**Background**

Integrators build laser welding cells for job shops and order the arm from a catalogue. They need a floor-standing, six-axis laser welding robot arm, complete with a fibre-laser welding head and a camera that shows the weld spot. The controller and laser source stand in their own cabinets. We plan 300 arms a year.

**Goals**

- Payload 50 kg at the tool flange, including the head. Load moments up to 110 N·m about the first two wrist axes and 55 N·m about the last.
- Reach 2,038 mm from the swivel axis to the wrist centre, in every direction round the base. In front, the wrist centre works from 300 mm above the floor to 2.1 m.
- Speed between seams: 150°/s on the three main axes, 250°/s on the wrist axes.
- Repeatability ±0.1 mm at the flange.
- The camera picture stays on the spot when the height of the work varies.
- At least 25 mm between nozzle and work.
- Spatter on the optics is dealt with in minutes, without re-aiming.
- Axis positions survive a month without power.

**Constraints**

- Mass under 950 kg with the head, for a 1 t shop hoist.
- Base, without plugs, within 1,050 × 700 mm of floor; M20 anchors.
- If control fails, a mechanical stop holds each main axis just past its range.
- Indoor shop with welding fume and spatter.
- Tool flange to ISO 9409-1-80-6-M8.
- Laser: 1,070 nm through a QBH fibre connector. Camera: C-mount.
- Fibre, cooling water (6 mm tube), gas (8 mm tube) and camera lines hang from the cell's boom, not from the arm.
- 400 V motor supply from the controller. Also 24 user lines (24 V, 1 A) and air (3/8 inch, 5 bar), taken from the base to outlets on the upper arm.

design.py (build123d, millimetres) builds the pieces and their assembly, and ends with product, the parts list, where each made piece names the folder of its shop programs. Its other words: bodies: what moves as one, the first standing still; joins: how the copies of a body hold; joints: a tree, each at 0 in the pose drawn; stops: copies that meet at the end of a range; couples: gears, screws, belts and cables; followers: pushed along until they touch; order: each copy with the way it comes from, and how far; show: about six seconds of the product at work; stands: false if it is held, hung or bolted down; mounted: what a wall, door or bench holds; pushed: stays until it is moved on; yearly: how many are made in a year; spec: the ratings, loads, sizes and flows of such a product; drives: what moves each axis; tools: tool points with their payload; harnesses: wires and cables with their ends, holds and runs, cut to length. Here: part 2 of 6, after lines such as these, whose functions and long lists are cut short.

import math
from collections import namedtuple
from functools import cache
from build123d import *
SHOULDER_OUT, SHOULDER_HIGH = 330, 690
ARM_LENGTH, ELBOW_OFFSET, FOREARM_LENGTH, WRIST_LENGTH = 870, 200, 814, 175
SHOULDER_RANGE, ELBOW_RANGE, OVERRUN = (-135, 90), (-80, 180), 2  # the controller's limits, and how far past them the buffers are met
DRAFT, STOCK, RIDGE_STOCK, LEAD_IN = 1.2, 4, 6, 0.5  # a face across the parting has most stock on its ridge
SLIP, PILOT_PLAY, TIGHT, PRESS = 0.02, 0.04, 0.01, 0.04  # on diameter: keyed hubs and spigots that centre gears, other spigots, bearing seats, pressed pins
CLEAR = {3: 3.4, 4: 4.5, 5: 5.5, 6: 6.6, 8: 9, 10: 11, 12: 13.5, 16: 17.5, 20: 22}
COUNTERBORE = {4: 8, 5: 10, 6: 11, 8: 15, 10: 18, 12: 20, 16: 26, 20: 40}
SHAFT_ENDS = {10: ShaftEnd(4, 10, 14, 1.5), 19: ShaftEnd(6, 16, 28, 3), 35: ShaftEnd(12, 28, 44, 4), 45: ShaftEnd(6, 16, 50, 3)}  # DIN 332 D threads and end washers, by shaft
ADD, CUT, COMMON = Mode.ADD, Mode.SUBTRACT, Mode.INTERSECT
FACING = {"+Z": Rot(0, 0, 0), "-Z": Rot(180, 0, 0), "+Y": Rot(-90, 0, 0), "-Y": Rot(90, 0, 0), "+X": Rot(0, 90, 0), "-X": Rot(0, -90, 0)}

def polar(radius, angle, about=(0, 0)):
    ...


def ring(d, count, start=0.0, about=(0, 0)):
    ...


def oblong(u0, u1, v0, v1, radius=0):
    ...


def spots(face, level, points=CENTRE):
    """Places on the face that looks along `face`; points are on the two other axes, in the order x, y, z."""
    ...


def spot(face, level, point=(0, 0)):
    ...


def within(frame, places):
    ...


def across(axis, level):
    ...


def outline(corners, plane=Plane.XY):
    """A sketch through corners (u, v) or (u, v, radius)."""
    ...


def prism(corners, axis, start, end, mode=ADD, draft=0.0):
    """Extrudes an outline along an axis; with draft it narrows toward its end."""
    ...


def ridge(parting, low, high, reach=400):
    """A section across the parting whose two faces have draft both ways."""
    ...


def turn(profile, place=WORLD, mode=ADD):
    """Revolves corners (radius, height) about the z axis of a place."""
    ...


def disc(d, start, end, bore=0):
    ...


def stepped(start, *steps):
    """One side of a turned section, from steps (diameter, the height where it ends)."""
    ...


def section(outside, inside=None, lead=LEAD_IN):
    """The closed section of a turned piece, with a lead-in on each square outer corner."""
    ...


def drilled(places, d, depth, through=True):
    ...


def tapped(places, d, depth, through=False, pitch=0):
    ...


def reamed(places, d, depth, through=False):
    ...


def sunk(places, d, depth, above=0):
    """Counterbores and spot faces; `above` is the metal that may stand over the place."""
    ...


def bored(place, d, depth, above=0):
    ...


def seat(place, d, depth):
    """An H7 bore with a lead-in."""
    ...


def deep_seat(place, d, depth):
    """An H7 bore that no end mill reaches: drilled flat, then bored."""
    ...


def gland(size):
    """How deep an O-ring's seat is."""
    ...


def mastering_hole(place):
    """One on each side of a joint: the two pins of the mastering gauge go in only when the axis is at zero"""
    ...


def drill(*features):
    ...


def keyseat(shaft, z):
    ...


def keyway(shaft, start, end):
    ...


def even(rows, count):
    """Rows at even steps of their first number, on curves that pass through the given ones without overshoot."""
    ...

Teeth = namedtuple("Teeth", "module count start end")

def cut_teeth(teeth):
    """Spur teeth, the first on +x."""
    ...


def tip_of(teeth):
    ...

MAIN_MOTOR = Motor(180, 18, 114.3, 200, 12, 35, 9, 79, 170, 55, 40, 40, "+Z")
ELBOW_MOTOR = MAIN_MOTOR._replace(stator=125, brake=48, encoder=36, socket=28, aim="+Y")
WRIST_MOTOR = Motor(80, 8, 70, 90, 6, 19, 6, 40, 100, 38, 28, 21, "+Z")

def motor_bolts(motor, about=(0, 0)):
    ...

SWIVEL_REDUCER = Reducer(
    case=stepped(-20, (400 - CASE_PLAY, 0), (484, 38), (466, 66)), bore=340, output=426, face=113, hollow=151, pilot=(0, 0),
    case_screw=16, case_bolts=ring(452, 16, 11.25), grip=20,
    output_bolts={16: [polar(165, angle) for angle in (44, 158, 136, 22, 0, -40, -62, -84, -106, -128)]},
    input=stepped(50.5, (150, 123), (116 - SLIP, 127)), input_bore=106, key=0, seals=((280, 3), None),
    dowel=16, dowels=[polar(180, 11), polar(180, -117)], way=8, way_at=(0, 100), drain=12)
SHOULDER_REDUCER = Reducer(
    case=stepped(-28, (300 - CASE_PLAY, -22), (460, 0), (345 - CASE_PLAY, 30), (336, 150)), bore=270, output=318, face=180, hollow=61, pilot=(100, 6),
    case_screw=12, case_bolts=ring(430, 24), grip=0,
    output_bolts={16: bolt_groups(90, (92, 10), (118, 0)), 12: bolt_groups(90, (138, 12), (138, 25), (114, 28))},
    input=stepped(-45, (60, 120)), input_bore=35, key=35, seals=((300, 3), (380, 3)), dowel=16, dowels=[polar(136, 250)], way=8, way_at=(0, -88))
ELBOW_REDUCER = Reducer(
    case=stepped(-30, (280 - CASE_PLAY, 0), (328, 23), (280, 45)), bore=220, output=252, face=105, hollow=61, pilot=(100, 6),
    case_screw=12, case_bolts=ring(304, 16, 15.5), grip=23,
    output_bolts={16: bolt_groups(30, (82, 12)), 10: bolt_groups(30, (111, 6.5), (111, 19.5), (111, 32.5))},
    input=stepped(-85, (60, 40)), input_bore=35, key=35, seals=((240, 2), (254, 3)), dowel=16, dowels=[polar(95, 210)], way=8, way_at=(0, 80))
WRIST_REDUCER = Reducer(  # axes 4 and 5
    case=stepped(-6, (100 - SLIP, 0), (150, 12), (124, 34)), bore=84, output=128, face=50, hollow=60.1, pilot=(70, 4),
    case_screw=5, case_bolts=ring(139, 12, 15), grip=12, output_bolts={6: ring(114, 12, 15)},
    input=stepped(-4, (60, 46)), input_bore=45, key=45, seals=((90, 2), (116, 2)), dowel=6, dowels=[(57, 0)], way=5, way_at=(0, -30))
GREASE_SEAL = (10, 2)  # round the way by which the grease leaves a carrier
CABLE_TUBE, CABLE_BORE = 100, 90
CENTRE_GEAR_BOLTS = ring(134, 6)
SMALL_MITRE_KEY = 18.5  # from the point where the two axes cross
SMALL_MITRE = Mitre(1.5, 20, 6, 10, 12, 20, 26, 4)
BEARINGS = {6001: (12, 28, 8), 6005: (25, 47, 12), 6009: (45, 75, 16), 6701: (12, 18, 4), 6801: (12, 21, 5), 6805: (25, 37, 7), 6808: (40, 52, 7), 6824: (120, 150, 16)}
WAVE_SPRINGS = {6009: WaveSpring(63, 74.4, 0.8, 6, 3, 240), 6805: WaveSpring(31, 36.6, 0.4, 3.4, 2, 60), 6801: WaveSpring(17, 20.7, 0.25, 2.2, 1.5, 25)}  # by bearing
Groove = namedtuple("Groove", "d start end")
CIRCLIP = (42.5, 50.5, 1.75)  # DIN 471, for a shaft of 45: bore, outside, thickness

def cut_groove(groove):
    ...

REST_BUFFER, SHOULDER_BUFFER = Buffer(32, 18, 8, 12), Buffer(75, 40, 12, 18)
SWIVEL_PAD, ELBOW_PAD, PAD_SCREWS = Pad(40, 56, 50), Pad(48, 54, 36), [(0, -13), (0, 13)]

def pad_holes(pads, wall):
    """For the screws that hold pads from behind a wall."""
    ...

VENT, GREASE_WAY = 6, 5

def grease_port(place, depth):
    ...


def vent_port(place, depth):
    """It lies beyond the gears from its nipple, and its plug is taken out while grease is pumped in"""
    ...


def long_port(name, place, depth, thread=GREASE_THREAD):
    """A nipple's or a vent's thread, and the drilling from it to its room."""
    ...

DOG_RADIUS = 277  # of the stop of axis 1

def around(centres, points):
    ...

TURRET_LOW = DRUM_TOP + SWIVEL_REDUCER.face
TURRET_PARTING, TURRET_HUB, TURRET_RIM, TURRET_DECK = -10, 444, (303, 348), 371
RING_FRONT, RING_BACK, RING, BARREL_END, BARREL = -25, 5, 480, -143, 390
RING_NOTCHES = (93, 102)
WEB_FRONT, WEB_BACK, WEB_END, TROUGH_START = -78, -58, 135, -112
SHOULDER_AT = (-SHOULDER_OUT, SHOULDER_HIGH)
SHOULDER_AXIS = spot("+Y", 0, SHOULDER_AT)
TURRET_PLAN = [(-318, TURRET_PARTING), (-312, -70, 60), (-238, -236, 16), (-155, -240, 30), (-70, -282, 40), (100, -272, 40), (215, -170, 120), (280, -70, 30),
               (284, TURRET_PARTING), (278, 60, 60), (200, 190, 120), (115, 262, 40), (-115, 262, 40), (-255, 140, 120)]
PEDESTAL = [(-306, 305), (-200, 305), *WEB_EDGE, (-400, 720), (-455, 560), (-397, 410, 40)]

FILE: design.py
PEDESTAL_POCKET = [(-422, 540, 8), (-356, 392, 30), (-280, 352, 40), (-156, 352, 16), (-156, 598, 8)]
STOP_BLOCK = [(-484, 540, 4), (-493, 442, 4), (-460, 410, 8), (-385, 404, 4), (-400, 540, 4)]
# The dog of axis 1 is cast under the turret; its flanks lie flat on the pawl when the buffer is half way in
DOG_LOW = 270
DOG_SIDE = [(-DOG_RADIUS + 46, 312), (-DOG_RADIUS + 34, DOG_LOW, 6), (-DOG_RADIUS - 14, DOG_LOW, 8), (-DOG_RADIUS - 36, 312)]
DOG_PLAN = [(-200, -23), (-200, 23), (-320, 15), (-320, -15)]
ARM_DOG, ARM_DOG_AT, ARM_DOG_FACES = 250, -70, (-11, 34)  # the two buffers of axis 2: radius, y, and x of their seats
STOP_EDGE = ARM_DOG_AT - SHOULDER_BUFFER.d / 2


def stop_face(end):
    """The inner and outer end of the face that a buffer meets past the front (0) or the rear (1) limit of the lower arm."""
    side = 2 * end - 1
    along = 90 - SHOULDER_RANGE[end] - side * OVERRUN
    return [polar(ARM_DOG_FACES[end] + side * SHOULDER_BUFFER.high, along - 90, polar(out, along, SHOULDER_AT)) for out in (172, ARM_DOG + SHOULDER_BUFFER.d / 2 + 2)]


FRONT_STOP = [(-459, 414, 6), (-392, 486), (-396, 514), *stop_face(0)]
REAR_STOP = [*stop_face(1), (-46, 572, 12), (-188, 572)]
CENTRE_TEETH, PINION_TEETH = Teeth(2, 118, 0, 20), Teeth(2, 32, 46, 70)
SWIVEL_MOTOR_AT = (0, CENTRE_TEETH.module * (CENTRE_TEETH.count + PINION_TEETH.count) / 2)
SWIVEL_MOTOR_FACE, GEAR_ROOM, GEAR_ROOM_HIGH = 386, 252, 34
TUBE_SEAL = (CABLE_TUBE, 120, 10)
GUARD_SEAT = 346  # machined pads for the two turret guards
FRONT_GUARD_BOLTS, REAR_GUARD_BOLTS = [(61, -230), (87, -230)], [(250, -50), (250, -10)]
WEB_BOLTS = [(72, 452), (112, 452)]
LIFTING_HOLES = [(-215, -110), (-90, -230), (200, 130), (-170, 175)]
TURRET_GREASE = spot("+Z", GUARD_SEAT - 2, (20, -108))
TURRET_SCREW_SEAT = TURRET_LOW + 32
TURRET_HOLES = dict(
    bearing_seat=seat(spot("-Z", TURRET_LOW + GEAR_ROOM_HIGH), BEARINGS[6824][1], BEARINGS[6824][2]),
    ring_relief=bored(spot("-Z", TURRET_LOW + GEAR_ROOM_HIGH + 16), 138, 1),
    seal_seat=seat(spot("-Z", TURRET_LOW + GEAR_ROOM_HIGH + 17), TUBE_SEAL[1], TUBE_SEAL[2]),
    cable_way=bored(spot("-Z", TURRET_LOW + GEAR_ROOM_HIGH + 27), CABLE_TUBE + 3, 13),
    carrier_bolts=drilled(spots("-Z", TURRET_LOW, SWIVEL_REDUCER.output_bolts[16]), CLEAR[16], 51),
    dowel_holes=reamed(spots("-Z", TURRET_LOW, SWIVEL_REDUCER.dowels), SWIVEL_REDUCER.dowel, 22),
    bolt_seats=sunk(spots("+Z", TURRET_SCREW_SEAT, SWIVEL_REDUCER.output_bolts[16]), COUNTERBORE[16], 0, 23),
    lifting_holes=drilled(spots("-Z", TURRET_LOW, LIFTING_HOLES), CLEAR[20], TURRET_RIM[1] - TURRET_LOW),
    motor_seat=seat(spot("+Z", SWIVEL_MOTOR_FACE, SWIVEL_MOTOR_AT), MAIN_MOTOR.spigot, 16),
    motor_threads=tapped(spots("+Z", SWIVEL_MOTOR_FACE, motor_bolts(MAIN_MOTOR, SWIVEL_MOTOR_AT)), 12, 25),
    guard_threads=tapped(spots("+Z", GUARD_SEAT, FRONT_GUARD_BOLTS + REAR_GUARD_BOLTS), 8, 16),
    grease_seat=sunk([TURRET_GREASE], 20, 0, 8),
    grease_port=grease_port(TURRET_GREASE, TURRET_DECK - 5 - TURRET_LOW - GEAR_ROOM_HIGH),
    reducer_seat=seat(spot("+Y", RING_BACK, SHOULDER_AT), 345, 44),
    reducer_threads=tapped(spots("+Y", RING_BACK, around([SHOULDER_AT], SHOULDER_REDUCER.case_bolts)), 12, RING_BACK - RING_FRONT, True),
    web_threads=tapped(spots("-Y", WEB_FRONT, WEB_BOLTS), 8, WEB_BACK - WEB_FRONT, True))
TURRET_MASTERING = mastering_hole(spot("+X", BARREL / 2 - 2 - SHOULDER_OUT, (BARREL_END + 13, SHOULDER_HIGH)))


def turret_trough():
    """The cable trough behind the web."""
    with BuildPart() as part:
        prism([(TROUGH_START, WEB_BACK, 16), (WEB_END + 20, WEB_BACK), (WEB_END + 20, 20), (TROUGH_START, 20)], "Z", TURRET_RIM[1] + 1, 700)
    return part.part


def turret_skin():
    """The casting, with its machining stock."""
    r, half = BARREL / 2, MAIN_MOTOR.side / 2 + 3
    with BuildPart() as floor:
        prism(TURRET_PLAN, "Z", 280, 350)
        prism(ridge(TURRET_PARTING, *TURRET_RIM), "X", -400, 400, COMMON)
    with BuildPart() as hub:
        turn(disc(TURRET_HUB, 270, 320), Pos(0, TURRET_PARTING))
        prism(ridge(TURRET_PARTING, TURRET_LOW - RIDGE_STOCK, TURRET_DECK), "X", -400, 400, COMMON)
    with BuildPart() as pedestal:
        prism(PEDESTAL, "Y", TURRET_PARTING, WEB_FRONT, draft=DRAFT)
        prism(PEDESTAL, "Y", TURRET_PARTING, RING_BACK - 3, draft=DRAFT)
        prism(PEDESTAL_POCKET, "Y", WEB_FRONT - 1, RING_FRONT + 3, CUT, 4)
        prism([(-260, -15), (-255, -54, 21), (-209, -54, 21), (-204, -15)], "Z", 340, 530)  # rib under the barrel
    with BuildPart() as dog:
        for end in (-30, 30):
            prism(DOG_SIDE, "Y", TURRET_PARTING, end, draft=DRAFT)
        prism(DOG_PLAN, "Z", 260, 320, COMMON)
    with BuildPart() as part:
        add([floor.part, hub.part, pedestal.part, dog.part])
        add(turret_trough(), mode=CUT)
        turn([(0, BARREL_END), (r - 3, BARREL_END, 4), (r, RING_FRONT, 10), (RING / 2 - 1, RING_FRONT, 4), (RING / 2, TURRET_PARTING),
              (RING / 2 - 1, RING_BACK + STOCK), (0, RING_BACK + STOCK)], SHOULDER_AXIS)
        for end in (RING_FRONT + 1, RING_BACK - 4):
            prism(STOP_BLOCK, "Y", TURRET_PARTING, end, draft=DRAFT)
        for place in spots("+Y", TURRET_PARTING, [polar(RING / 2 + 2, angle, SHOULDER_AT) for angle in RING_NOTCHES]):
            turn([(0, -30), (11, -30), (10, 0), (11, 30), (0, 30)], place, CUT)
        for corners in (FRONT_STOP, REAR_STOP):
            prism(corners, "Y", TURRET_PARTING, STOP_EDGE, draft=DRAFT)
        turn([(0, BARREL_END), (179, BARREL_END), (175, -38), (169, -30), (168, TURRET_PARTING), (169, RING_BACK + STOCK), (0, RING_BACK + STOCK)], SHOULDER_AXIS, CUT)
        prism(oblong(-half - 6, half + 6, 320, SWIVEL_MOTOR_FACE + RIDGE_STOCK, 10), "Y", SWIVEL_MOTOR_AT[1] - half, SWIVEL_MOTOR_AT[1] + half, draft=DRAFT)
        prism(oblong(-86, 86, 320, TURRET_DECK, 10), "Y", WEB_BACK - 4, SWIVEL_MOTOR_AT[1] - half + 4)
        prism(oblong(42, 106, 320, GUARD_SEAT + RIDGE_STOCK, 5), "Y", WEB_FRONT + 4, -260, draft=DRAFT)
        for end in (-70, 10):
            prism(oblong(230, 272, 320, GUARD_SEAT + STOCK, 5), "Y", TURRET_PARTING, end, draft=DRAFT)
    return part.part


def turret_room():
    """The room for the spur pair, with the cored bores above it"""
    top = TURRET_LOW + GEAR_ROOM_HIGH
    with BuildPart() as part:
        turn([(0, TURRET_LOW - 30), (GEAR_ROOM / 2, TURRET_LOW - 30), (GEAR_ROOM / 2, top, 4), (71, top), (71, top + 12), (47, top + 12), (47, TURRET_DECK), (0, TURRET_DECK)])
        turn([(0, TURRET_LOW + 7), (40, TURRET_LOW + 7, 4), (40, top - 10), (80, top - 10, 8), (80, SWIVEL_MOTOR_FACE - 15, 8), (0, SWIVEL_MOTOR_FACE - 15)], Pos(*SWIVEL_MOTOR_AT))
        prism([(-100, 30), (-184, 30, 16), (-172, -76, 16), (-100, -76)], "Z", TURRET_LOW + 10, top - 4)
    return part.part


TURRET_FACES = [(oblong(-125, 125, 45, 270, 12), SWIVEL_MOTOR_FACE), (oblong(28, 120, -280, -206, 12), GUARD_SEAT), (oblong(215, 290, -90, 30, 12), GUARD_SEAT)]


def make_turret():
    with BuildPart() as part:
        add(turret_skin())
        add(turret_room(), mode=CUT)
        turn(disc(TURRET_HUB + 10, TURRET_LOW - 10, TURRET_LOW), Pos(0, TURRET_PARTING), CUT)
        turn(disc(RING + 10, RING_BACK, RING_BACK + 10), SHOULDER_AXIS, CUT)
        for corners, level in TURRET_FACES:
            prism(corners, "Z", level, level + 12, CUT)
        drill(*TURRET_HOLES.values(), TURRET_MASTERING)
    return part.part


# The tube that keeps the harness from the gears; pressed into the carrier from below
CABLE_TUBE_ENDS = (-4, 207)
CABLE_TUBE_SECTION = section(stepped(CABLE_TUBE_ENDS[0], (108, 0), (CABLE_TUBE + 2 * PRESS, 30), (CABLE_TUBE - 0.1, CABLE_TUBE_ENDS[1])),
                             stepped(CABLE_TUBE_ENDS[0], (CABLE_BORE, CABLE_TUBE_ENDS[1])), 1)


def make_cable_tube():
    with BuildPart() as part:
        turn(CABLE_TUBE_SECTION)
    return part.part


def make_tube_bush():
    r = CABLE_BORE / 2
    with BuildPart() as part:
        turn([(r - 3, -25), (r - 1, -25), (r, -22), (r, 0), (r + 5, 0), (r + 5, 8, 2), (r - 5, 8, 7), (r - 5, -15)])
    return part.part


CENTRE_GEAR_SECTION = section(stepped(0, (tip_of(CENTRE_TEETH), CENTRE_TEETH.end), (122.5, 24), (BEARINGS[6824][0] + TIGHT, 39)), stepped(0, (116, 5), (106, 39)))
CENTRE_GEAR_HOLES = dict(bolts=drilled(spots("-Z", 0, CENTRE_GEAR_BOLTS), CLEAR[6], CENTRE_TEETH.end),
                         bolt_seats=sunk(spots("+Z", CENTRE_TEETH.end, CENTRE_GEAR_BOLTS), COUNTERBORE[6], 6.5))


def make_centre_gear():
    with BuildPart() as part:
        turn(CENTRE_GEAR_SECTION)
        cut_teeth(CENTRE_TEETH)
        drill(*CENTRE_GEAR_HOLES.values())
    return part.part


# Keyed spur gears. On the end of a shaft, a draw bolt and washer clamp the hub against a shoulder
Gear = namedtuple("Gear", "teeth bore hub length recess holes", defaults=(0, ()))
SWIVEL_PINION = Gear(PINION_TEETH, MAIN_MOTOR.shaft, 54, 70, 13)


def gear_section(gear):
    teeth = gear.teeth
    outside = [(gear.hub, teeth.start)] * (teeth.start > 0) + [(tip_of(teeth), teeth.end)] + [(gear.hub, gear.length)] * (gear.length > teeth.end)
    recess = [(SHAFT_ENDS[gear.bore].washer + 2, gear.length)] if gear.recess else []
    return section(stepped(0, *outside), stepped(0, (gear.bore, gear.length - gear.recess), *recess))


def make_gear(gear):
    with BuildPart() as part:
        turn(gear_section(gear))
        cut_teeth(gear.teeth)
        keyway(gear.bore, 0, gear.length)
        if gear.holes:
            drill(*gear.holes)
    return part.part


def make_swivel_pinion():
    return make_gear(SWIVEL_PINION)


# ================================================================ axis 2 and lower arm
MOTOR_PLATE, MOTOR_PLATE_RECESS, MOTOR_PLATE_RIM, MOTOR_PLATE_HIGH = 460, 11, 18, 36
MOTOR_BOSS = 260
GATE_FLAT = oblong(MOTOR_PLATE / 2 - 1.5, MOTOR_PLATE / 2 + 24, -42, 42, 9)
MOTOR_PLATE_GREASE = spot("+Z", MOTOR_PLATE_HIGH, (0, -108))
MOTOR_PLATE_HOLES = dict(
    reducer_seat=seat(spot("-Z", 0), 300, 7),
    case_bolts=drilled(spots("-Z", 0, SHOULDER_REDUCER.case_bolts), CLEAR[12], MOTOR_PLATE_RIM),
    motor_seat=seat(spot("+Z", MOTOR_PLATE_HIGH), MAIN_MOTOR.spigot, MOTOR_PLATE_HIGH - 7),
    bolt_seats=sunk(spots("+Z", MOTOR_PLATE_RIM, SHOULDER_REDUCER.case_bolts), COUNTERBORE[12], 1, 1),
    motor_threads=tapped(spots("+Z", MOTOR_PLATE_HIGH, motor_bolts(MAIN_MOTOR)), 12, MOTOR_PLATE_HIGH - 8, True),
    grease_port=grease_port(MOTOR_PLATE_GREASE, MOTOR_PLATE_HIGH - 8))


def motor_plate_skin():
    r, top = MOTOR_PLATE / 2, MOTOR_PLATE_HIGH + STOCK
    with BuildPart() as part:
        turn([(52, MOTOR_PLATE_RECESS), (144, MOTOR_PLATE_RECESS, 3), (146, -STOCK), (r - 0.5, -STOCK), (r, MOTOR_PLATE_RECESS), (r - 0.5, MOTOR_PLATE_RIM + 1, 3),
              (185, MOTOR_PLATE_RIM + 1, 20), (134, 28, 6), (MOTOR_BOSS / 2, top), (53.5, top)])
    return part.part


def make_motor_plate():
    with BuildPart() as part:
        add(motor_plate_skin())
        turn(disc(MOTOR_PLATE + 20, 0, MOTOR_PLATE_HIGH), mode=COMMON)
        prism(GATE_FLAT, "Z", 0, MOTOR_PLATE_HIGH, CUT)
        drill(*MOTOR_PLATE_HOLES.values())
    return part.part


ARM_FACE, ARM_OUTER, ARM_CORNER, ARM_WALL = -240, -330, 32, 11
ARM_SEAT = RING_BACK - SHOULDER_REDUCER.face
Hub = namedtuple("Hub", "z back d face_d scoop recess horn reducer")
ARM_HUBS = [Hub(0, -150, 374, 340, 310, 324, (66, 103), SHOULDER_REDUCER), Hub(ARM_LENGTH, -124, 296, 280, 256, 258, (-56, -82), ELBOW_REDUCER)]
# Rows of the beam: z, half its width at the back, y of the back, half its width at the outer face.
ARM_ROWS = [(20, 170, -153, 128), (100, 160, -156, 128), (200, 139, -178, 124), (300, 127, -196, 120), (430, 118, -210, 116),
            (600, 115, -212, 114), (680, 116, -205, 113), (740, 122, -172, 112), (800, 132, -137, 111), (850, 136, -129, 110)]
ARM_ROOM_ROWS = [(90, 110, -250, 98), (165, 120, -222, 104), (250, 118, -203, 110), (330, 113, -211, 108), (430, 107, -221, 105),
                 (600, 104, -223, 103), (670, 103, -220, 101), (740, 96, -247, 94), (800, 90, -250, 88)]
BRACKET_LEVELS, BRACKET_SEAT, BRACKET_BOLTS = (312, 514), ARM_OUTER - 10, [(-52, -22), (52, 22), (-52, 22), (52, -22)]
BRACKET_POSTS = around([(0, z) for z in BRACKET_LEVELS], BRACKET_BOLTS)
BRACKET_RIBS, RIB_HALF_LONG, RIB_HALF_WIDE = sorted({z for _, z in BRACKET_POSTS}), 64, 11
ARM_LUGS = [(oblong(-288, -252, 218, 256, 6), 100, 168), (oblong(-288, -252, 702, 742, 6), 104, 166)]
ARM_DOG_TIP, ARM_DOG_LOW, ARM_DOG_TOP = ARM_DOG_AT + 39, ARM_DOG - 46, ARM_DOG + 41
ARM_DOG_END = oblong(ARM_DOG_FACES[0] - 8, ARM_DOG_FACES[1] + 8, ARM_DOG_LOW - 8, ARM_DOG_TOP + 8, 11)
ARM_DOG_SIDE = [(-192, ARM_DOG_LOW), (ARM_DOG_TIP + STOCK, ARM_DOG_LOW, 12), (ARM_DOG_TIP + STOCK, ARM_DOG_TOP, 12), (STOP_EDGE - 10, ARM_DOG_TOP, 40), (-208, 350)]
ARM_DOG_PLAN = [corner for x, side in zip(ARM_DOG_FACES, (-1, 1)) for corner in [(x, 0), (x, STOP_EDGE - 28, 50), (x + side * 56, -215)][::side]]  # its root spreads toward the beam's side walls
ARM_BUFFERS = [spot(face, x, (ARM_DOG_AT, ARM_DOG)) for face, x in zip(("-X", "+X"), ARM_DOG_FACES)]
# The dog of axis 3 is a cast lug on the elbow hub, whose flanks and tip are milled down to the arm's back
ELBOW_DOG, ELBOW_DOG_RADIUS, ELBOW_DOG_ANGLE, ELBOW_DOG_FOOT, ELBOW_DOG_TOP = 30, 176, 213, -166, -106
ELBOW_LUG, ELBOW_LUG_PLAN = oblong(-182, ELBOW_DOG_TOP, 741, 816, 6), [(0, 730), (-152, 730), (-181, 775), (-112, 820), (0, 820)]
ELBOW_DOG_TIP = ELBOW_DOG_RADIUS + ELBOW_PAD.wide / 2
DOG_FLANK = [(ELBOW_DOG_TIP, ELBOW_DOG / 2, 2), (149.5, ELBOW_DOG / 2, 6.5), (135.5, 70, 6.5), (ELBOW_DOG_TIP + 24, 70, 6.5)]
DOG_RELIEF = [(*polar(side * off, ELBOW_DOG_ANGLE + 90, polar(out, ELBOW_DOG_ANGLE, (0, ARM_LENGTH))), r) for side in (1, -1) for out, off, r in DOG_FLANK[::side]]
ARM_GREASE, ARM_VENT = (spot("-Y", ARM_FACE, *around([(0, hub.z)], [hub.reducer.way_at])) for hub in ARM_HUBS)
ARM_GRIP = {16: 41, 12: 46, 10: 48}
ARM_JIG_HOLES = [tapped(ARM_BUFFERS[1:], SHOULDER_BUFFER.stud, ARM_DOG_FACES[1] - ARM_DOG_FACES[0], True), *[mastering_hole(spot("+X", hub.d / 2, (hub.back - 8, hub.z))) for hub in ARM_HUBS]]
ARM_HOLES = dict(bracket_threads=tapped(spots("-Y", BRACKET_SEAT, BRACKET_POSTS), 6, 12),
                 **long_port("grease_port", ARM_GREASE, ARM_SEAT - ARM_FACE), **long_port("vent", ARM_VENT, ARM_SEAT - ARM_FACE, VENT),
                 shoulder_dowel=reamed(spots("+Y", ARM_SEAT, SHOULDER_REDUCER.dowels), SHOULDER_REDUCER.dowel, ARM_SEAT - ARM_FACE, True),
                 elbow_dowel=reamed(spots("+Y", ARM_SEAT, around([(0, ARM_LENGTH)], ELBOW_REDUCER.dowels)), ELBOW_REDUCER.dowel, 22),
                 dimple=sunk(spots("-Y", ARM_FACE, [(0, -66)]), 11, 2))
for name, hub in zip(("shoulder", "elbow"), ARM_HUBS):
    ARM_HOLES[f"{name}_face"] = bored(spot("-Y", ARM_FACE, (0, hub.z)), hub.scoop - 4, 0, 11)
    ARM_HOLES[f"{name}_recess"] = bored(spot("+Y", hub.back, (0, hub.z)), hub.recess, hub.back - ARM_SEAT)
    ARM_HOLES[f"{name}_pilot"] = seat(spot("+Y", ARM_SEAT, (0, hub.z)), hub.reducer.pilot[0], 8)
    ARM_HOLES[f"{name}_grease_seal"] = sunk(spots("+Y", ARM_SEAT, around([(0, hub.z)], [hub.reducer.way_at])), 14, gland(GREASE_SEAL))
    for size, points in hub.reducer.output_bolts.items():
        places = spots("-Y", ARM_FACE, around([(0, hub.z)], points))
        ARM_HOLES[f"{name}_m{size}_bolts"] = drilled(spots("+Y", ARM_SEAT, around([(0, hub.z)], points)), CLEAR[size], ARM_SEAT - ARM_FACE)
        ARM_HOLES[f"{name}_m{size}_seats"] = sunk(places, COUNTERBORE[size], ARM_SEAT - ARM_FACE - ARM_GRIP[size])


def beam(rows, outer, corner):
    """A loft through rounded sections, crowned on both faces for draft."""
    loft([outline([(0, back, 900), (-wide, back - 3, corner), (-narrow, outer + 3, corner), (0, outer, 900), (narrow, outer + 3, corner), (wide, back - 3, corner)],
                  Plane.XY.offset(z)) for z, wide, back, narrow in even(rows, 18)])


@cache
def lower_arm_skin():
    """The casting's outside, with its machining stock."""
    with BuildPart() as part:
        beam(ARM_ROWS, ARM_OUTER, ARM_CORNER)
        for hub in ARM_HUBS:
            (foot, tip), onward = hub.horn, math.copysign(20, hub.horn[0])
            for side in (-200, 200):  # rounded ends where the side walls run out into the scoop
                prism([(ARM_FACE + 8, hub.z - onward), (ARM_FACE + 8, hub.z + foot), (ARM_OUTER + 4, hub.z + tip, 45), (ARM_OUTER - 12, hub.z + tip + 3 * onward),
                       (ARM_OUTER - 40, hub.z - onward)], "X", side, 0, CUT, DRAFT)
        for hub in ARM_HUBS:
            centre = spot("+Y", 0, (0, hub.z))
            with BuildPart():
                turn([(0, ARM_FACE - 5), (hub.face_d / 2, ARM_FACE - 5, 14), (hub.d / 2, hub.back - 8), (hub.d / 2, hub.back + 8), (0, hub.back + 8)], centre)
                prism(ridge(0, ARM_FACE - 2, hub.back + RIDGE_STOCK), "Z", hub.z - 200, hub.z + 200, COMMON)
            turn([(0, ARM_FACE - STOCK), (hub.scoop / 2 - 7, ARM_FACE - STOCK), (hub.scoop / 2 - 1, ARM_FACE + 4), (0, ARM_FACE + 4)], centre)
        for corners, start, end in ARM_LUGS:
            prism(corners, "X", start, end, draft=3)
        with BuildPart():
            prism(ELBOW_LUG, "X", 0, -190, draft=DRAFT)
            prism(ELBOW_LUG_PLAN, "Y", ARM_FACE, 0, COMMON)
        with BuildPart():
            for end in (-100, 100):
                prism(ARM_DOG_SIDE, "X", 0, end, draft=DRAFT)
            prism(ARM_DOG_PLAN, "Z", 0, ARM_LENGTH, COMMON)
        for z in BRACKET_RIBS:  # ribs under the harness brackets
            for end in (-RIB_HALF_LONG, RIB_HALF_LONG):
                prism(oblong(BRACKET_SEAT - STOCK, ARM_OUTER + 8, z - RIB_HALF_WIDE, z + RIB_HALF_WIDE, 3), "X", 0, end, draft=DRAFT)
    return part.part


@cache
def lower_arm_rooms():
    """The beam's hollow with the scoops over both hubs, and the recesses for the two carriers."""
    with BuildPart() as hollow:
        beam(ARM_ROOM_ROWS, ARM_OUTER + ARM_WALL, ARM_CORNER - ARM_WALL)
        turn([(0, ARM_FACE - 7), (159, ARM_FACE - 7, 3), (165, ARM_SEAT), (0, ARM_SEAT)], FACING["+Y"], CUT)  # the shoulder hub stays whole
        for hub in ARM_HUBS:
            turn([(0, ARM_FACE - STOCK), (hub.scoop / 2 - 7, ARM_FACE - STOCK), (hub.scoop / 2, ARM_FACE - 11), (hub.scoop / 2 + 3, ARM_OUTER - 50),
                  (0, ARM_OUTER - 54)], spot("+Y", 0, (0, hub.z)))
    rooms = [hollow.part]
    for hub in ARM_HUBS:
        r = hub.recess / 2 - STOCK
        with BuildPart() as recess:
            turn([(0, ARM_FACE + 20), (42, ARM_FACE + 20, 10), (46, ARM_SEAT + STOCK), (r, ARM_SEAT + STOCK, 4), (r, hub.back + 50), (0, hub.back + 54)], spot("+Y", 0, (0, hub.z)))
        rooms.append(recess.part)
    return rooms


def make_lower_arm():
    with BuildPart() as part:
        add(lower_arm_skin())
        add(lower_arm_rooms(), mode=CUT)
        for hub in ARM_HUBS:
            turn(disc(hub.d + 10, hub.back, ELBOW_DOG_TOP), spot("+Y", 0, (0, hub.z)), CUT)
        prism(oblong(-100, 100, 200, 700), "Y", BRACKET_SEAT, BRACKET_SEAT - 10, CUT)
        prism(ARM_DOG_END, "Y", ARM_DOG_TIP, ARM_DOG_TIP + 10, CUT)
        prism(DOG_RELIEF, "Y", ELBOW_DOG_FOOT, ELBOW_DOG_TOP, CUT)
        drill(*ARM_HOLES.values(), *ARM_JIG_HOLES)
    return part.part


# ================================================================ axis 3 and elbow housing
ELBOW_SEAT = ARM_SEAT + ELBOW_REDUCER.face
ELBOW_RING, ELBOW_MOTOR_FACE = 336, 25
HOUSING_FRONT, HOUSING_BACK, HOUSING_SIDE, ROOT_FLANGE, ROOT_SPIGOT = 165, 64, 106, 236, 136
ROOT_CIRCLE = 208
ROOT_BOLTS = ring(ROOT_CIRCLE, 12, 15)
HOUSING_AXIS = spot("-X", 0, (0, ELBOW_OFFSET))
WHEEL_TEETH, WRIST_PINION_COUNT = Teeth(1.5, 48, 0, 12), 36
MOTOR_SPREAD = WHEEL_TEETH.module * (WHEEL_TEETH.count + WRIST_PINION_COUNT) / 2
MOTOR_ANGLES = {"roll": 162, "bend": 65, "twist": -25}  # round the forearm's axis, from +y toward the top
WRIST_MOTORS_AT = {axis: polar(MOTOR_SPREAD, angle, (0, ELBOW_OFFSET)) for axis, angle in MOTOR_ANGLES.items()}
GEAR_CASE = [(0, 118), (102, 126, 14), (104, 225, 40), (76, 302, 14), (0, 306), (-20, 304, 14), (-106, 264, 14), (-106, 174, 12), (-66, 171, 4), (-56, 121, 4)]
MOTOR_FACE = [(-125, 162), (13, 162, 11), (13, 114, 11), (125, 114), (125, 325), (-125, 325)]
GUARD_LUG, GUARD_LUG_BOLTS = 180, [(-146, -138), (-146, -164)]
TOP_GUARD_BOLTS = [(-8, 200), (36, 200)]
REST_PAD = spot("-X", -72, (-38, -184))
HOUSING_GREASE = [spot("+Y", ELBOW_MOTOR_FACE, (0, -104)), spot("+Y", HOUSING_SIDE, (14, 168))]
HOUSING_VENT = spot("-Y", -HOUSING_SIDE, (20, 217))
ROOT_SEAL = (ROOT_SPIGOT, 2)

HOUSING_HOLES = dict(
    reducer_face=bored(spot("-Y", ELBOW_SEAT), ELBOW_RING + 2, 0, STOCK),
    reducer_seat=seat(spot("-Y", ELBOW_SEAT), 280, 30),
    reducer_threads=tapped(spots("-Y", ELBOW_SEAT, ELBOW_REDUCER.case_bolts), 12, 25),
    motor_seat=seat(spot("+Y", ELBOW_MOTOR_FACE), ELBOW_MOTOR.spigot, 29),
    motor_threads=tapped(spots("+Y", ELBOW_MOTOR_FACE, motor_bolts(ELBOW_MOTOR)), 12, 28, True),
    top_guard_threads=tapped(spots("+Y", HOUSING_SIDE, TOP_GUARD_BOLTS), 8, 22, True),
    reducer_grease=grease_port(HOUSING_GREASE[0], 28),
    gear_grease=grease_port(HOUSING_GREASE[1], 20),
    gear_vent=vent_port(HOUSING_VENT, 12),
    forearm_seat=seat(spot("-X", -HOUSING_FRONT, (0, ELBOW_OFFSET)), ROOT_SPIGOT, 10),
    forearm_seal=bored(spot("-X", -HOUSING_FRONT, (0, ELBOW_OFFSET)), ROOT_SPIGOT + 5, gland(ROOT_SEAL)),
    forearm_threads=tapped(spots("-X", -HOUSING_FRONT, around([(0, ELBOW_OFFSET)], ROOT_BOLTS)), 10, 20),
    forearm_dowel=reamed(spots("-X", -HOUSING_FRONT, [(0, ELBOW_OFFSET + ROOT_CIRCLE / 2)]), 8, 10),
    stop_face=sunk([REST_PAD], 36, 0, 8),
    stop_thread=tapped([REST_PAD], 8, 14),
    **{f"{axis}_motor_seat": seat(spot("+X", HOUSING_BACK, at), WRIST_MOTOR.spigot, 16) for axis, at in WRIST_MOTORS_AT.items()},
    wrist_motor_threads=tapped(spots("+X", HOUSING_BACK, around(WRIST_MOTORS_AT.values(), motor_bolts(WRIST_MOTOR))), 6, 14),
    guard_threads=tapped(spots("+Z", GUARD_LUG, GUARD_LUG_BOLTS), 8, 16))
HOUSING_MASTERING = mastering_hole(spot("+X", ELBOW_RING / 2 - 1, (ELBOW_SEAT + 10, 0)))


def shrunk(corners, factor, about):
    return [(about[0] + (c[0] - about[0]) * factor, about[1] + (c[1] - about[1]) * factor, *(r * factor for r in c[2:])) for c in corners]


def elbow_housing_skin():
    """The casting's outside, with its machining stock."""
    r, front, middle = ELBOW_RING / 2, HOUSING_FRONT + 5, (0, ELBOW_OFFSET)
    with BuildPart() as case:
        loft([outline(shrunk(GEAR_CASE, factor, middle), across("X", x)) for x, factor in ((-62, 0.5), (-40, 0.88), (-24, 1), (HOUSING_BACK + 8, 1))], ruled=True)
        prism([(x, y) for y, x in ridge(0, -200, HOUSING_BACK + 6)], "Z", 0, 400, COMMON)
    with BuildPart() as part:
        turn([(0, ELBOW_SEAT - STOCK), (r - 2, ELBOW_SEAT - STOCK), (r, 0), (r - 2, 6, 3), (134, 10, 5), (130, ELBOW_MOTOR_FACE + STOCK), (0, ELBOW_MOTOR_FACE + STOCK)], FACING["+Y"])
        with BuildPart():
            turn([(0, 20), (66, 20), (68, 88, 25), (ROOT_FLANGE / 2, 134, 8), (ROOT_FLANGE / 2, front + 3), (0, front + 3)], HOUSING_AXIS)
            prism([(x, y) for y, x in ridge(0, -front, 100)], "Z", 0, 400, COMMON)
        add(case.part)
        prism([(-146, 60, 5), (-140, 150, 5), (-40, 180, 5), (-40, 60, 5)], "Y", 0, -48, draft=3)  # web between ring and bell
        prism(oblong(38, HOUSING_BACK + 2, 184, 256, 4), "Y", 8 - HOUSING_SIDE, -HOUSING_SIDE - 3, draft=3)  # rim beside the roll motor
        prism(oblong(-24, 52, 150, 216, 10), "Y", 70, HOUSING_SIDE + 3, draft=DRAFT)
        prism([(-163, GUARD_LUG - 28, 5), (-129, GUARD_LUG - 28, 16), (-129, GUARD_LUG + STOCK, 5), (-163, GUARD_LUG + STOCK, 5)], "Y", -90, -178, draft=DRAFT)
        for end in (-62, 5):
            prism([(-76, -135, 4), (-76, -206, 6), (-44, -206, 6), (-24, -150, 4)], "Y", 0, end, draft=DRAFT)  # stop lug
        turn([(0, ELBOW_SEAT - STOCK), (137, ELBOW_SEAT - STOCK), (136, ELBOW_SEAT + 26), (120, ELBOW_SEAT + 26), (117, -3, 6), (53, -3), (52, 0),
              (53, ELBOW_MOTOR_FACE + STOCK), (0, ELBOW_MOTOR_FACE + STOCK)], FACING["+Y"], CUT)
    return part.part


def elbow_housing_room():
    """The room for the forearm's snout and the three spur pairs"""
    with BuildPart() as part:
        turn([(0, 0), (53, 0), (56, 100), (60, 140), (60, HOUSING_FRONT + 120), (0, HOUSING_FRONT + 122)], HOUSING_AXIS)
        prism([(20, 138, 20), (93, 138, 30), (93, 215, 30), (62, 293, 30), (-8, 293, 30), (-95, 250, 28), (-95, 184, 28), (-52, 182, 8), (-30, 150, 20)], "X", -24, HOUSING_BACK - 15)
    return part.part


GUARD_LUG_FACE = oblong(-185, -105, -200, -124, 9)


def make_elbow_housing():
    with BuildPart() as part:
        add(elbow_housing_skin())
        add(elbow_housing_room(), mode=CUT)
        turn(disc(ROOT_FLANGE + 4, HOUSING_FRONT, HOUSING_FRONT + 10), HOUSING_AXIS, CUT)
        prism(MOTOR_FACE, "X", HOUSING_BACK, HOUSING_BACK + 10, CUT)
        prism(ELBOW_MOTOR_PAD, "Y", ELBOW_MOTOR_FACE, ELBOW_MOTOR_FACE + 10, CUT)
        prism(oblong(-40, 70, 140, 230), "Y", HOUSING_SIDE, HOUSING_SIDE + 10, CUT)
        prism(GUARD_LUG_FACE, "Z", GUARD_LUG, GUARD_LUG + 10, CUT)
        drill(*HOUSING_HOLES.values(), HOUSING_MASTERING)
    return part.part


ELBOW_MOTOR_PAD = oblong(-94, 94, -118, 94, 12)


# The stop of axis 3 stands on the reducer's flange, on a dowel and a diamond pin and under three of its screws; each of its ears has a buffer toward the dog
SECTOR_FOOT, SECTOR_BASE, SECTOR_HIGH, SECTOR_GRIP, SECTOR_EAR = 12, 26, 69, 15, 27
SECTOR_BORE, SECTOR_WEB, SECTOR_RIM = 140.5, 156, 170  # radii; the web clears the arm's hub
SECTOR_ENDS = [(ELBOW_DOG_ANGLE + limit + side * OVERRUN, side) for limit, side in zip(ELBOW_RANGE, (-1, 1))]  # where the dog stops, and on which side the sector lies
SECTOR_MIDDLE, SECTOR_FACE = ELBOW_DOG_ANGLE + sum(ELBOW_RANGE) / 2 - 180, ELBOW_DOG / 2 + ELBOW_PAD.high
SECTOR_BOLTS, SECTOR_DOWEL, SECTOR_DOWELS = ELBOW_REDUCER.case_bolts[2:5], 12, [polar(152, SECTOR_MIDDLE + angle) for angle in (-33, 33)]
SECTOR_BUFFERS = [Rot(0, 0, angle) * spot("-Y" if side > 0 else "+Y", side * SECTOR_FACE, (ELBOW_DOG_RADIUS, SECTOR_HIGH - ELBOW_PAD.long / 2)) for angle, side in SECTOR_ENDS]
SECTOR_HOLES = dict(bolts=drilled(spots("-Z", 0, SECTOR_BOLTS), CLEAR[12], SECTOR_GRIP), dowel_holes=reamed(spots("-Z", 0, SECTOR_DOWELS), SECTOR_DOWEL, SECTOR_FOOT, True),
                    **{f"bolt_seat_{k}": bored(place, COUNTERBORE[12], SECTOR_HIGH - SECTOR_GRIP) for k, place in enumerate(spots("+Z", SECTOR_HIGH, SECTOR_BOLTS), 1)},
                    buffer_screws=pad_holes(SECTOR_BUFFERS, SECTOR_EAR))


def at_both_ends(corners):
    """Corners (out along the dog, back from its middle, radius) at each end of the sector."""
    return [[(*polar(back, angle + side * 90, polar(out, angle)), radius) for out, back, radius in corners] for angle, side in SECTOR_ENDS]


def arc_between(a, b, radius):
    """The rounded corner that joins two points of the sector round the elbow's axis."""
    r = math.hypot(*a[:2])
    return *polar(r / math.cos(math.asin(math.dist(a[:2], b[:2]) / 2 / r)), SECTOR_MIDDLE), radius


EAR_BACK, SECTOR_TOE = SECTOR_FACE + SECTOR_EAR, 25
EARS = at_both_ends([(math.sqrt(SECTOR_BORE ** 2 - SECTOR_TOE ** 2), SECTOR_TOE, 0), (163, SECTOR_TOE, 4), (163, SECTOR_FACE, 9), (ELBOW_DOG_TIP, SECTOR_FACE, 2),
                     (ELBOW_DOG_TIP - 4, EAR_BACK, 6), (math.sqrt(SECTOR_RIM ** 2 - EAR_BACK ** 2), EAR_BACK, 9)])
STOP_SECTOR = [*EARS[0], arc_between(EARS[0][-1], EARS[1][-1], 150), *EARS[1][::-1], arc_between(EARS[0][0], EARS[1][0], SECTOR_BORE - 1)]
HUB_ROOM = [(*polar(SECTOR_WEB / math.cos(math.radians(30)), SECTOR_MIDDLE), SECTOR_WEB), *[(*polar(SECTOR_WEB / math.cos(math.radians(30)), SECTOR_MIDDLE + angle), 9) for angle in (60, -60)]]
SECTOR_STEPS = [(HUB_ROOM, SECTOR_BASE), *[(corners, SECTOR_FOOT) for corners in at_both_ends(oblong(116, 186, SECTOR_TOE - 10, SECTOR_FACE, 9))]]


def make_stop_sector():
    with BuildPart() as part:
        prism(STOP_SECTOR, "Z", 0, SECTOR_HIGH)
        for corners, floor in SECTOR_STEPS:
            prism(corners, "Z", floor, SECTOR_HIGH, CUT)
        drill(*SECTOR_HOLES.values())
    return part.part


# ================================================================ forearm and the three wrist shafts
SNOUT_END, SNOUT, FOREARM_FACE, ROOT_GRIP = 26, 94, 565, 18
WHEEL_LENGTH, WHEEL_STEP = 22, 24
WHEELS_AT = {"twist": -46, "bend": -46 + WHEEL_STEP, "roll": -46 + 2 * WHEEL_STEP}
WHEEL_SCREW = (5, 17)  # set screw: thread, height
WHEELS = {axis: Gear(WHEEL_TEETH, bore, hub, WHEEL_LENGTH, holes=[tapped(spots("+Y", hub / 2, [(0, WHEEL_SCREW[1])]), WHEEL_SCREW[0], (hub - bore) / 2 + 1, True)])
          for axis, bore, hub in (("roll", 45, 62), ("bend", 25, 42), ("twist", 12, 28))}
PINIONS = {axis: Gear(Teeth(WHEEL_TEETH.module, WRIST_PINION_COUNT, reach - 1, reach + 13), WRIST_MOTOR.shaft, 36, max(reach + 13, WRIST_MOTOR.reach - WRIST_MOTOR.collar + 1))
           for axis, at in WHEELS_AT.items() for reach in [at + HOUSING_BACK - WRIST_MOTOR.collar]}
FRONT_BEARING = FOREARM_FACE - 25
# Each shaft is located by its front bearing. The rear one's outer ring slides, in a seat that also holds its wave spring.
FLOATING_SEATS = {number: BEARINGS[number][2] + spring.fitted for number, spring in WAVE_SPRINGS.items()}
FOREARM_HEAD = 150
FOREARM_PROFILE = [(0, SNOUT_END - 8), (SNOUT / 2, SNOUT_END - 8), (SNOUT / 2, 144, 6), (57, 155.5), (ROOT_SPIGOT / 2 + 3, 160), (ROOT_SPIGOT / 2 + 3, HOUSING_FRONT + 5),
                   (100, 181), (89, 189, 8), (82, 208, 20), (59, 244, 20), (59, 286, 3), (50, 290, 3),
                   (50, 376, 3), (59, 380, 3), (59, 412, 2), (61, 415, 2), (61, 438, 3), (54, 444, 4), (55, 464, 30),
                   (FOREARM_HEAD / 2, 510, 20), (FOREARM_HEAD / 2, FOREARM_FACE + 8), (0, FOREARM_FACE + 8)]
FOREARM_ROOM = [(0, -31), (33, -30), (33, 60), (37, 70), (37, 170, 10), (62, 190, 8), (62, 208, 10), (44, 244, 20), (40, 290, 20), (40, 380, 20), (44, 460, 20), (56, 500, 10),
                (56, 522, 6), (33, 530), (33, FOREARM_FACE + 60), (0, FOREARM_FACE + 61)]
FOREARM_BOSSES = spots("+X", 67, [(0, 268), (0, 427)])
FOREARM_VENT_ANGLE, FOREARM_VENT_LEVEL, FOREARM_WAY = 210, 541, 44
FOREARM_VENT = Rot(0, 0, FOREARM_VENT_ANGLE) * spot("+X", 75, (0, FOREARM_VENT_LEVEL))
FOREARM_JIG_HOLES = dict(**long_port("vent", FOREARM_VENT, 75 - FOREARM_WAY, VENT), mastering_hole=mastering_hole(spot("+X", 75, (0, FOREARM_FACE - 15))))
FOREARM_HOLES = dict(
    rear_bearing_seat=seat(spot("-Z", SNOUT_END), 75, FLOATING_SEATS[6009]),
    reducer_seat=seat(spot("+Z", FOREARM_FACE), 100, 8),
    front_bearing_seat=seat(spot("+Z", FOREARM_FACE - 8), 75, 17),
    reducer_threads=tapped(spots("+Z", FOREARM_FACE, WRIST_REDUCER.case_bolts), 5, 15),
    grease_way=drilled(spots("+Z", FOREARM_FACE - 8, [polar(FOREARM_WAY, FOREARM_VENT_ANGLE)]), GREASE_WAY + 1, FOREARM_FACE - 5 - FOREARM_VENT_LEVEL, False),
    root_dowel=reamed(spots("-Z", HOUSING_FRONT, [(ROOT_CIRCLE / 2, 0)]), 8, 12),
    root_bolts=drilled(spots("-Z", HOUSING_FRONT, ROOT_BOLTS), CLEAR[10], ROOT_GRIP + 4),
    bolt_seats=sunk(spots("+Z", HOUSING_FRONT + ROOT_GRIP, ROOT_BOLTS), COUNTERBORE[10], 0, 5),
    boss_faces=sunk(FOREARM_BOSSES, 24, 0, 4),
    boss_threads=tapped(FOREARM_BOSSES, 8, 12))


def forearm_skin():
    with BuildPart() as part:
        turn(FOREARM_PROFILE, Rot(0, 0, 90))
        prism(ridge(0, SNOUT_END - STOCK, FOREARM_FACE + STOCK), "Y", -150, 150, COMMON)
        with BuildPart():
            turn([(0, HOUSING_FRONT - 8), (ROOT_FLANGE / 2, HOUSING_FRONT - 8), (ROOT_FLANGE / 2, 183), (ROOT_FLANGE / 2 - 7, 190), (0, 190)], Rot(0, 0, 90))
            prism(ridge(0, HOUSING_FRONT - 5, HOUSING_FRONT + ROOT_GRIP + STOCK), "Y", -150, 150, COMMON)
        for place in FOREARM_BOSSES:
            turn([(0, -16), (11, -16), (9, 2), (0, 2)], place)
        prism(oblong(-74.5, -58, 516, 548, 3), "X", 0, 36, draft=DRAFT)  # flat pad on the flank
    return part.part


def forearm_room():
    with BuildPart() as part:
        turn(FOREARM_ROOM)
    return part.part


def make_forearm():
    with BuildPart() as part:
        add(forearm_skin())
        add(forearm_room(), mode=CUT)
        turn(disc(2 * ROOT_FLANGE, SNOUT_END, FOREARM_FACE), mode=COMMON)
        turn(disc(2 * ROOT_FLANGE, SNOUT_END, HOUSING_FRONT, ROOT_SPIGOT - SLIP), mode=CUT)
        drill(*FOREARM_HOLES.values(), *FOREARM_JIG_HOLES.values())
    return part.part


NECK_BEARING = -62  # from the wrist's centre
BEND_TUBE_END = FOREARM_LENGTH - 28
Shaft = namedtuple("Shaft", "section keys holes grooves", defaults=((), ()))
CIRCLIP_AT = FRONT_BEARING + BEARINGS[6009][2] + 1
# A third ball bearing, floating in a reamed length of the bend tube, lifts the twist shaft's whirling speed to 1.5 times its top speed.
STEADY_AT, TWIST_BAR, BEND_BORE = 176, 15, 17
STEADY_END, STEADY_SPACER_AT = STEADY_AT + BEARINGS[6701][2], WHEELS_AT["bend"] + BEARINGS[6801][2]
STEADY_SPACER, STEADY_SPACER_BORE = 14, 12.2
STEADY_SPACER_SECTION = section(*[stepped(STEADY_SPACER_AT, (d, STEADY_AT)) for d in (STEADY_SPACER, STEADY_SPACER_BORE)], lead=0.2)
ROLL_TUBE = Shaft(section(stepped(WHEELS_AT["roll"], (45 - SLIP, SNOUT_END), (45 + TIGHT, SNOUT_END + 16), (50, FRONT_BEARING), (45 + TIGHT, FRONT_BEARING + 16),
                                  (45 - SLIP, FOREARM_FACE + 40)),
                          stepped(WHEELS_AT["roll"], (37, WHEELS_AT["roll"] + FLOATING_SEATS[6805]), (32, FOREARM_FACE + 40))),
                  [(45, WHEELS_AT["roll"] + 15), (45, FOREARM_FACE + 20)], grooves=[Groove(CIRCLIP[0], CIRCLIP_AT, CIRCLIP_AT + CIRCLIP[2] + 0.1)])
BEND_TUBE = Shaft(section(stepped(WHEELS_AT["bend"], (25 - SLIP, WHEELS_AT["roll"]), (25 + TIGHT, WHEELS_AT["roll"] + 7), (28, FOREARM_LENGTH + NECK_BEARING),
                                  (25 + TIGHT, FOREARM_LENGTH + NECK_BEARING + 12), (25 - SLIP, BEND_TUBE_END)),
                          stepped(WHEELS_AT["bend"], (21, WHEELS_AT["bend"] + FLOATING_SEATS[6801]), (BEND_BORE, BEND_TUBE_END - 5), (21, BEND_TUBE_END))),
                  [(25, WHEELS_AT["bend"] + 15), (25, FOREARM_LENGTH - 41.5)], [reamed(spots("-Z", WHEELS_AT["bend"]), BEARINGS[6701][1], STEADY_END + 2 - WHEELS_AT["bend"])])
TWIST_SHAFT = Shaft(section(stepped(WHEELS_AT["twist"], (12 - SLIP, WHEELS_AT["bend"]), (12 + TIGHT, STEADY_SPACER_AT), (12 - SLIP, STEADY_AT), (12 + TIGHT, STEADY_END),
                                    (13.6, STEADY_END + 3), (TWIST_BAR, BEND_TUBE_END - 8), (14.5, BEND_TUBE_END - 5), (12 + TIGHT, FOREARM_LENGTH - SMALL_MITRE.back),
                                    (10 - SLIP, FOREARM_LENGTH - 11))),
                    [(12, WHEELS_AT["twist"] + 11), (10, FOREARM_LENGTH - SMALL_MITRE_KEY)])


def make_shaft(shaft):
    with BuildPart() as part:
        turn(shaft.section)
        for d, z in shaft.keys:
            keyseat(d, z)
        for groove in shaft.grooves:
            cut_groove(groove)
        if shaft.holes:
            drill(*shaft.holes)
    return part.part


def make_roll_tube():
    return make_shaft(ROLL_TUBE)


def make_bend_tube():
    return make_shaft(BEND_TUBE)


def make_twist_shaft():
    return make_shaft(TWIST_SHAFT)


def make_steady_spacer():
    with BuildPart() as part:
        turn(STEADY_SPACER_SECTION)
    return part.part


def make_roll_wheel():
    return make_gear(WHEELS["roll"])


def make_bend_wheel():
    return make_gear(WHEELS["bend"])


def make_twist_wheel():
    return make_gear(WHEELS["twist"])


def make_roll_pinion():
    return make_gear(PINIONS["roll"])


def make_bend_pinion():
    return make_gear(PINIONS["bend"])


def make_twist_pinion():
    return make_gear(PINIONS["twist"])


# ================================================================ wrist: the origin where axes 4, 5 and 6 cross
NECK_SEAT = FOREARM_FACE + WRIST_REDUCER.face - FOREARM_LENGTH
NECK_FLANGE, NECK_GRIP, NECK_SKIRT, NOSE = 142, 14, 28, 40
BEND_SEAT, BEND_FLANGE, SUPPORT_FACE, SUPPORT_BOSS, NOSE_CAP = 45, 150, -44, 88, (65, 8)
SUPPORT_SEAL = (40, 52, 5)  # outside the support bearing, in its seat; the lip runs on the ground cartridge
MITRE_ROOM, MITRE_CORE, MITRE_FLOOR = 61, 57, -34  # the large mitre gear goes in and runs close to the wall, so its room is bored from a smaller core
BACK_FACE = (101, 6)  # the screws' seat, cut from behind with a disc cutter: inner diameter, height
NECK_TURN = Rot(0, 0, 15)  # of the roll reducer's output; its two holes under the bend flange, which no driver reaches, stay empty
NECK_BOLTS = [(x, y) for x, y, _ in (p.position for p in within(NECK_TURN, spots("+Z", 0, WRIST_REDUCER.output_bolts[6]))) if not 10 < y < BEND_SEAT]
NECK_GREASE, NECK_VENT = Rot(0, 0, -45) * spot("+X", NECK_FLANGE / 2, (0, NECK_SEAT + 7)), spot("-X", -47, (-15, 0))
NECK_JIG_HOLES = dict(**long_port("grease_port", NECK_GREASE, 40), vent=vent_port(NECK_VENT, 22), roll_mastering=mastering_hole(spot("-X", -NECK_FLANGE / 2, (0, NECK_SEAT + 7))),
                      bend_mastering=mastering_hole(spot("-X", -75, (BEND_SEAT - 7, 0))))
NECK_HOLES = dict(
    skirt=bored(spot("-Z", NECK_SEAT - NECK_SKIRT), WRIST_REDUCER.output + 3, NECK_SKIRT),
    pilot=seat(spot("-Z", NECK_SEAT), WRIST_REDUCER.pilot[0], 6),
    flange_bolts=drilled(spots("-Z", NECK_SEAT, NECK_BOLTS), CLEAR[6], NECK_GRIP + 3),
    dowel_hole=reamed(within(NECK_TURN, spots("-Z", NECK_SEAT, WRIST_REDUCER.dowels)), WRIST_REDUCER.dowel, 9),
    cap_seat=bored(spot("+Z", NOSE), *NOSE_CAP),
    mitre_room=bored(spot("+Z", NOSE), MITRE_ROOM, NOSE - MITRE_FLOOR),
    bearing_seat=deep_seat(spot("+Z", NECK_BEARING + 20), 47, 20),
    reducer_seat=seat(spot("+Y", BEND_SEAT), 100, 7),
    reducer_threads=tapped(spots("+Y", BEND_SEAT, WRIST_REDUCER.case_bolts), 5, 22, True),
    support_seat=seat(spot("-Y", SUPPORT_FACE), SUPPORT_SEAL[1], SUPPORT_SEAL[2] + BEARINGS[6808][2]),
    cartridge_way=bored(spot("-Y", SUPPORT_FACE + SUPPORT_SEAL[2] + BEARINGS[6808][2]), 47, 7))


def wrist_housing_skin():
    """The casting's outside, with its machining stock."""
    with BuildPart() as flange:
        turn(disc(NECK_FLANGE, NECK_SEAT - 40, NECK_SEAT + 30))
        prism(ridge(0, NECK_SEAT - NECK_SKIRT - STOCK, NECK_SEAT + NECK_GRIP + 3), "Y", -100, 100, COMMON)
    with BuildPart() as neck:
        turn([(0, NECK_SEAT), (52, NECK_SEAT), (52, NECK_SEAT + NECK_GRIP), (45, NECK_SEAT + NECK_GRIP + 6, 8), (44, -140, 100), (40, -90, 100), (39, -20), (38.5, NOSE + 8), (0, NOSE + 8)])
        prism(ridge(0, 2 * NECK_SEAT, NOSE + 3), "Y", -100, 100, COMMON)
    with BuildPart() as part:
        turn([(0, SUPPORT_FACE - 8), (SUPPORT_BOSS / 2, SUPPORT_FACE - 8), (48, 6, 20), (BEND_FLANGE / 2, 30, 4), (BEND_FLANGE / 2, BEND_SEAT + 8), (0, BEND_SEAT + 8)],
             FACING["+Y"])
        prism(ridge(0, SUPPORT_FACE - STOCK, BEND_SEAT + STOCK), "Z", -100, 100, COMMON)
        add([neck.part, flange.part])
        for end in (-12, 12):  # pad for the zero mark of axis 4
            prism(oblong(67, 76, NECK_SEAT - 20, NECK_SEAT + 10, 3), "X", 0, end, draft=3)
    return part.part


def wrist_housing_room():
    back = NECK_SEAT - NECK_SKIRT - 45
    with BuildPart() as part:
        turn([(0, back - 2), (62, back), (62, NECK_SEAT - 3, 3), (32, NECK_SEAT - 3), (32, -180), (35, -165, 20), (31, -78, 8), (20, -70), (20, -52), (MITRE_CORE / 2, -43.5, 3),
              (MITRE_CORE / 2, NOSE + 40), (0, NOSE + 41)])
        turn([(0, SUPPORT_FACE - 41), (20, SUPPORT_FACE - 40), (20, 12), (32, 12, 3), (32, BEND_SEAT + 40), (0, BEND_SEAT + 41)], FACING["+Y"])
    return part.part


def make_wrist_housing():
    with BuildPart() as part:
        add(wrist_housing_skin())
        add(wrist_housing_room(), mode=CUT)
        split(bisect_by=Plane.XY.offset(NECK_SEAT - NECK_SKIRT))
        turn(disc(160, BEND_SEAT, BEND_SEAT + 10), FACING["+Y"], CUT)
        turn(disc(100, SUPPORT_FACE - 10, SUPPORT_FACE), FACING["+Y"], CUT)
        turn(disc(160, NECK_SEAT + NECK_GRIP, NECK_SEAT + NECK_GRIP + BACK_FACE[1], BACK_FACE[0]), mode=CUT)
        drill(NOSE_FACE, *NECK_HOLES.values(), *NECK_JIG_HOLES.values())
    return part.part


NOSE_FACE = bored(spot("+Z", NOSE), 68, 0, 38)
FORK_GAP, FORK_RING, FORK_TOP, FORK_FACE, FORK_NOSE = 47, 188, 80, 125, 126
CASE_HALF, CASE_FLOOR, CASE_RIM, CASE_POCKET = 42, -55, -82, 62
CROSS_TEETH = Teeth(1.5, 30, 7, 16)
CROSS_SPACING = 2 * CROSS_TEETH.module * CROSS_TEETH.count
CARTRIDGE, CARTRIDGE_BOLTS = 42, ring(50, 4, 45)
FORK_SEAL, COVER_CIRCLE, COVER_DOWEL = (150, 162, 7), 175, 45
COVER_BOLTS, DOWEL_CAP = ring(COVER_CIRCLE, 12), (11, 4)
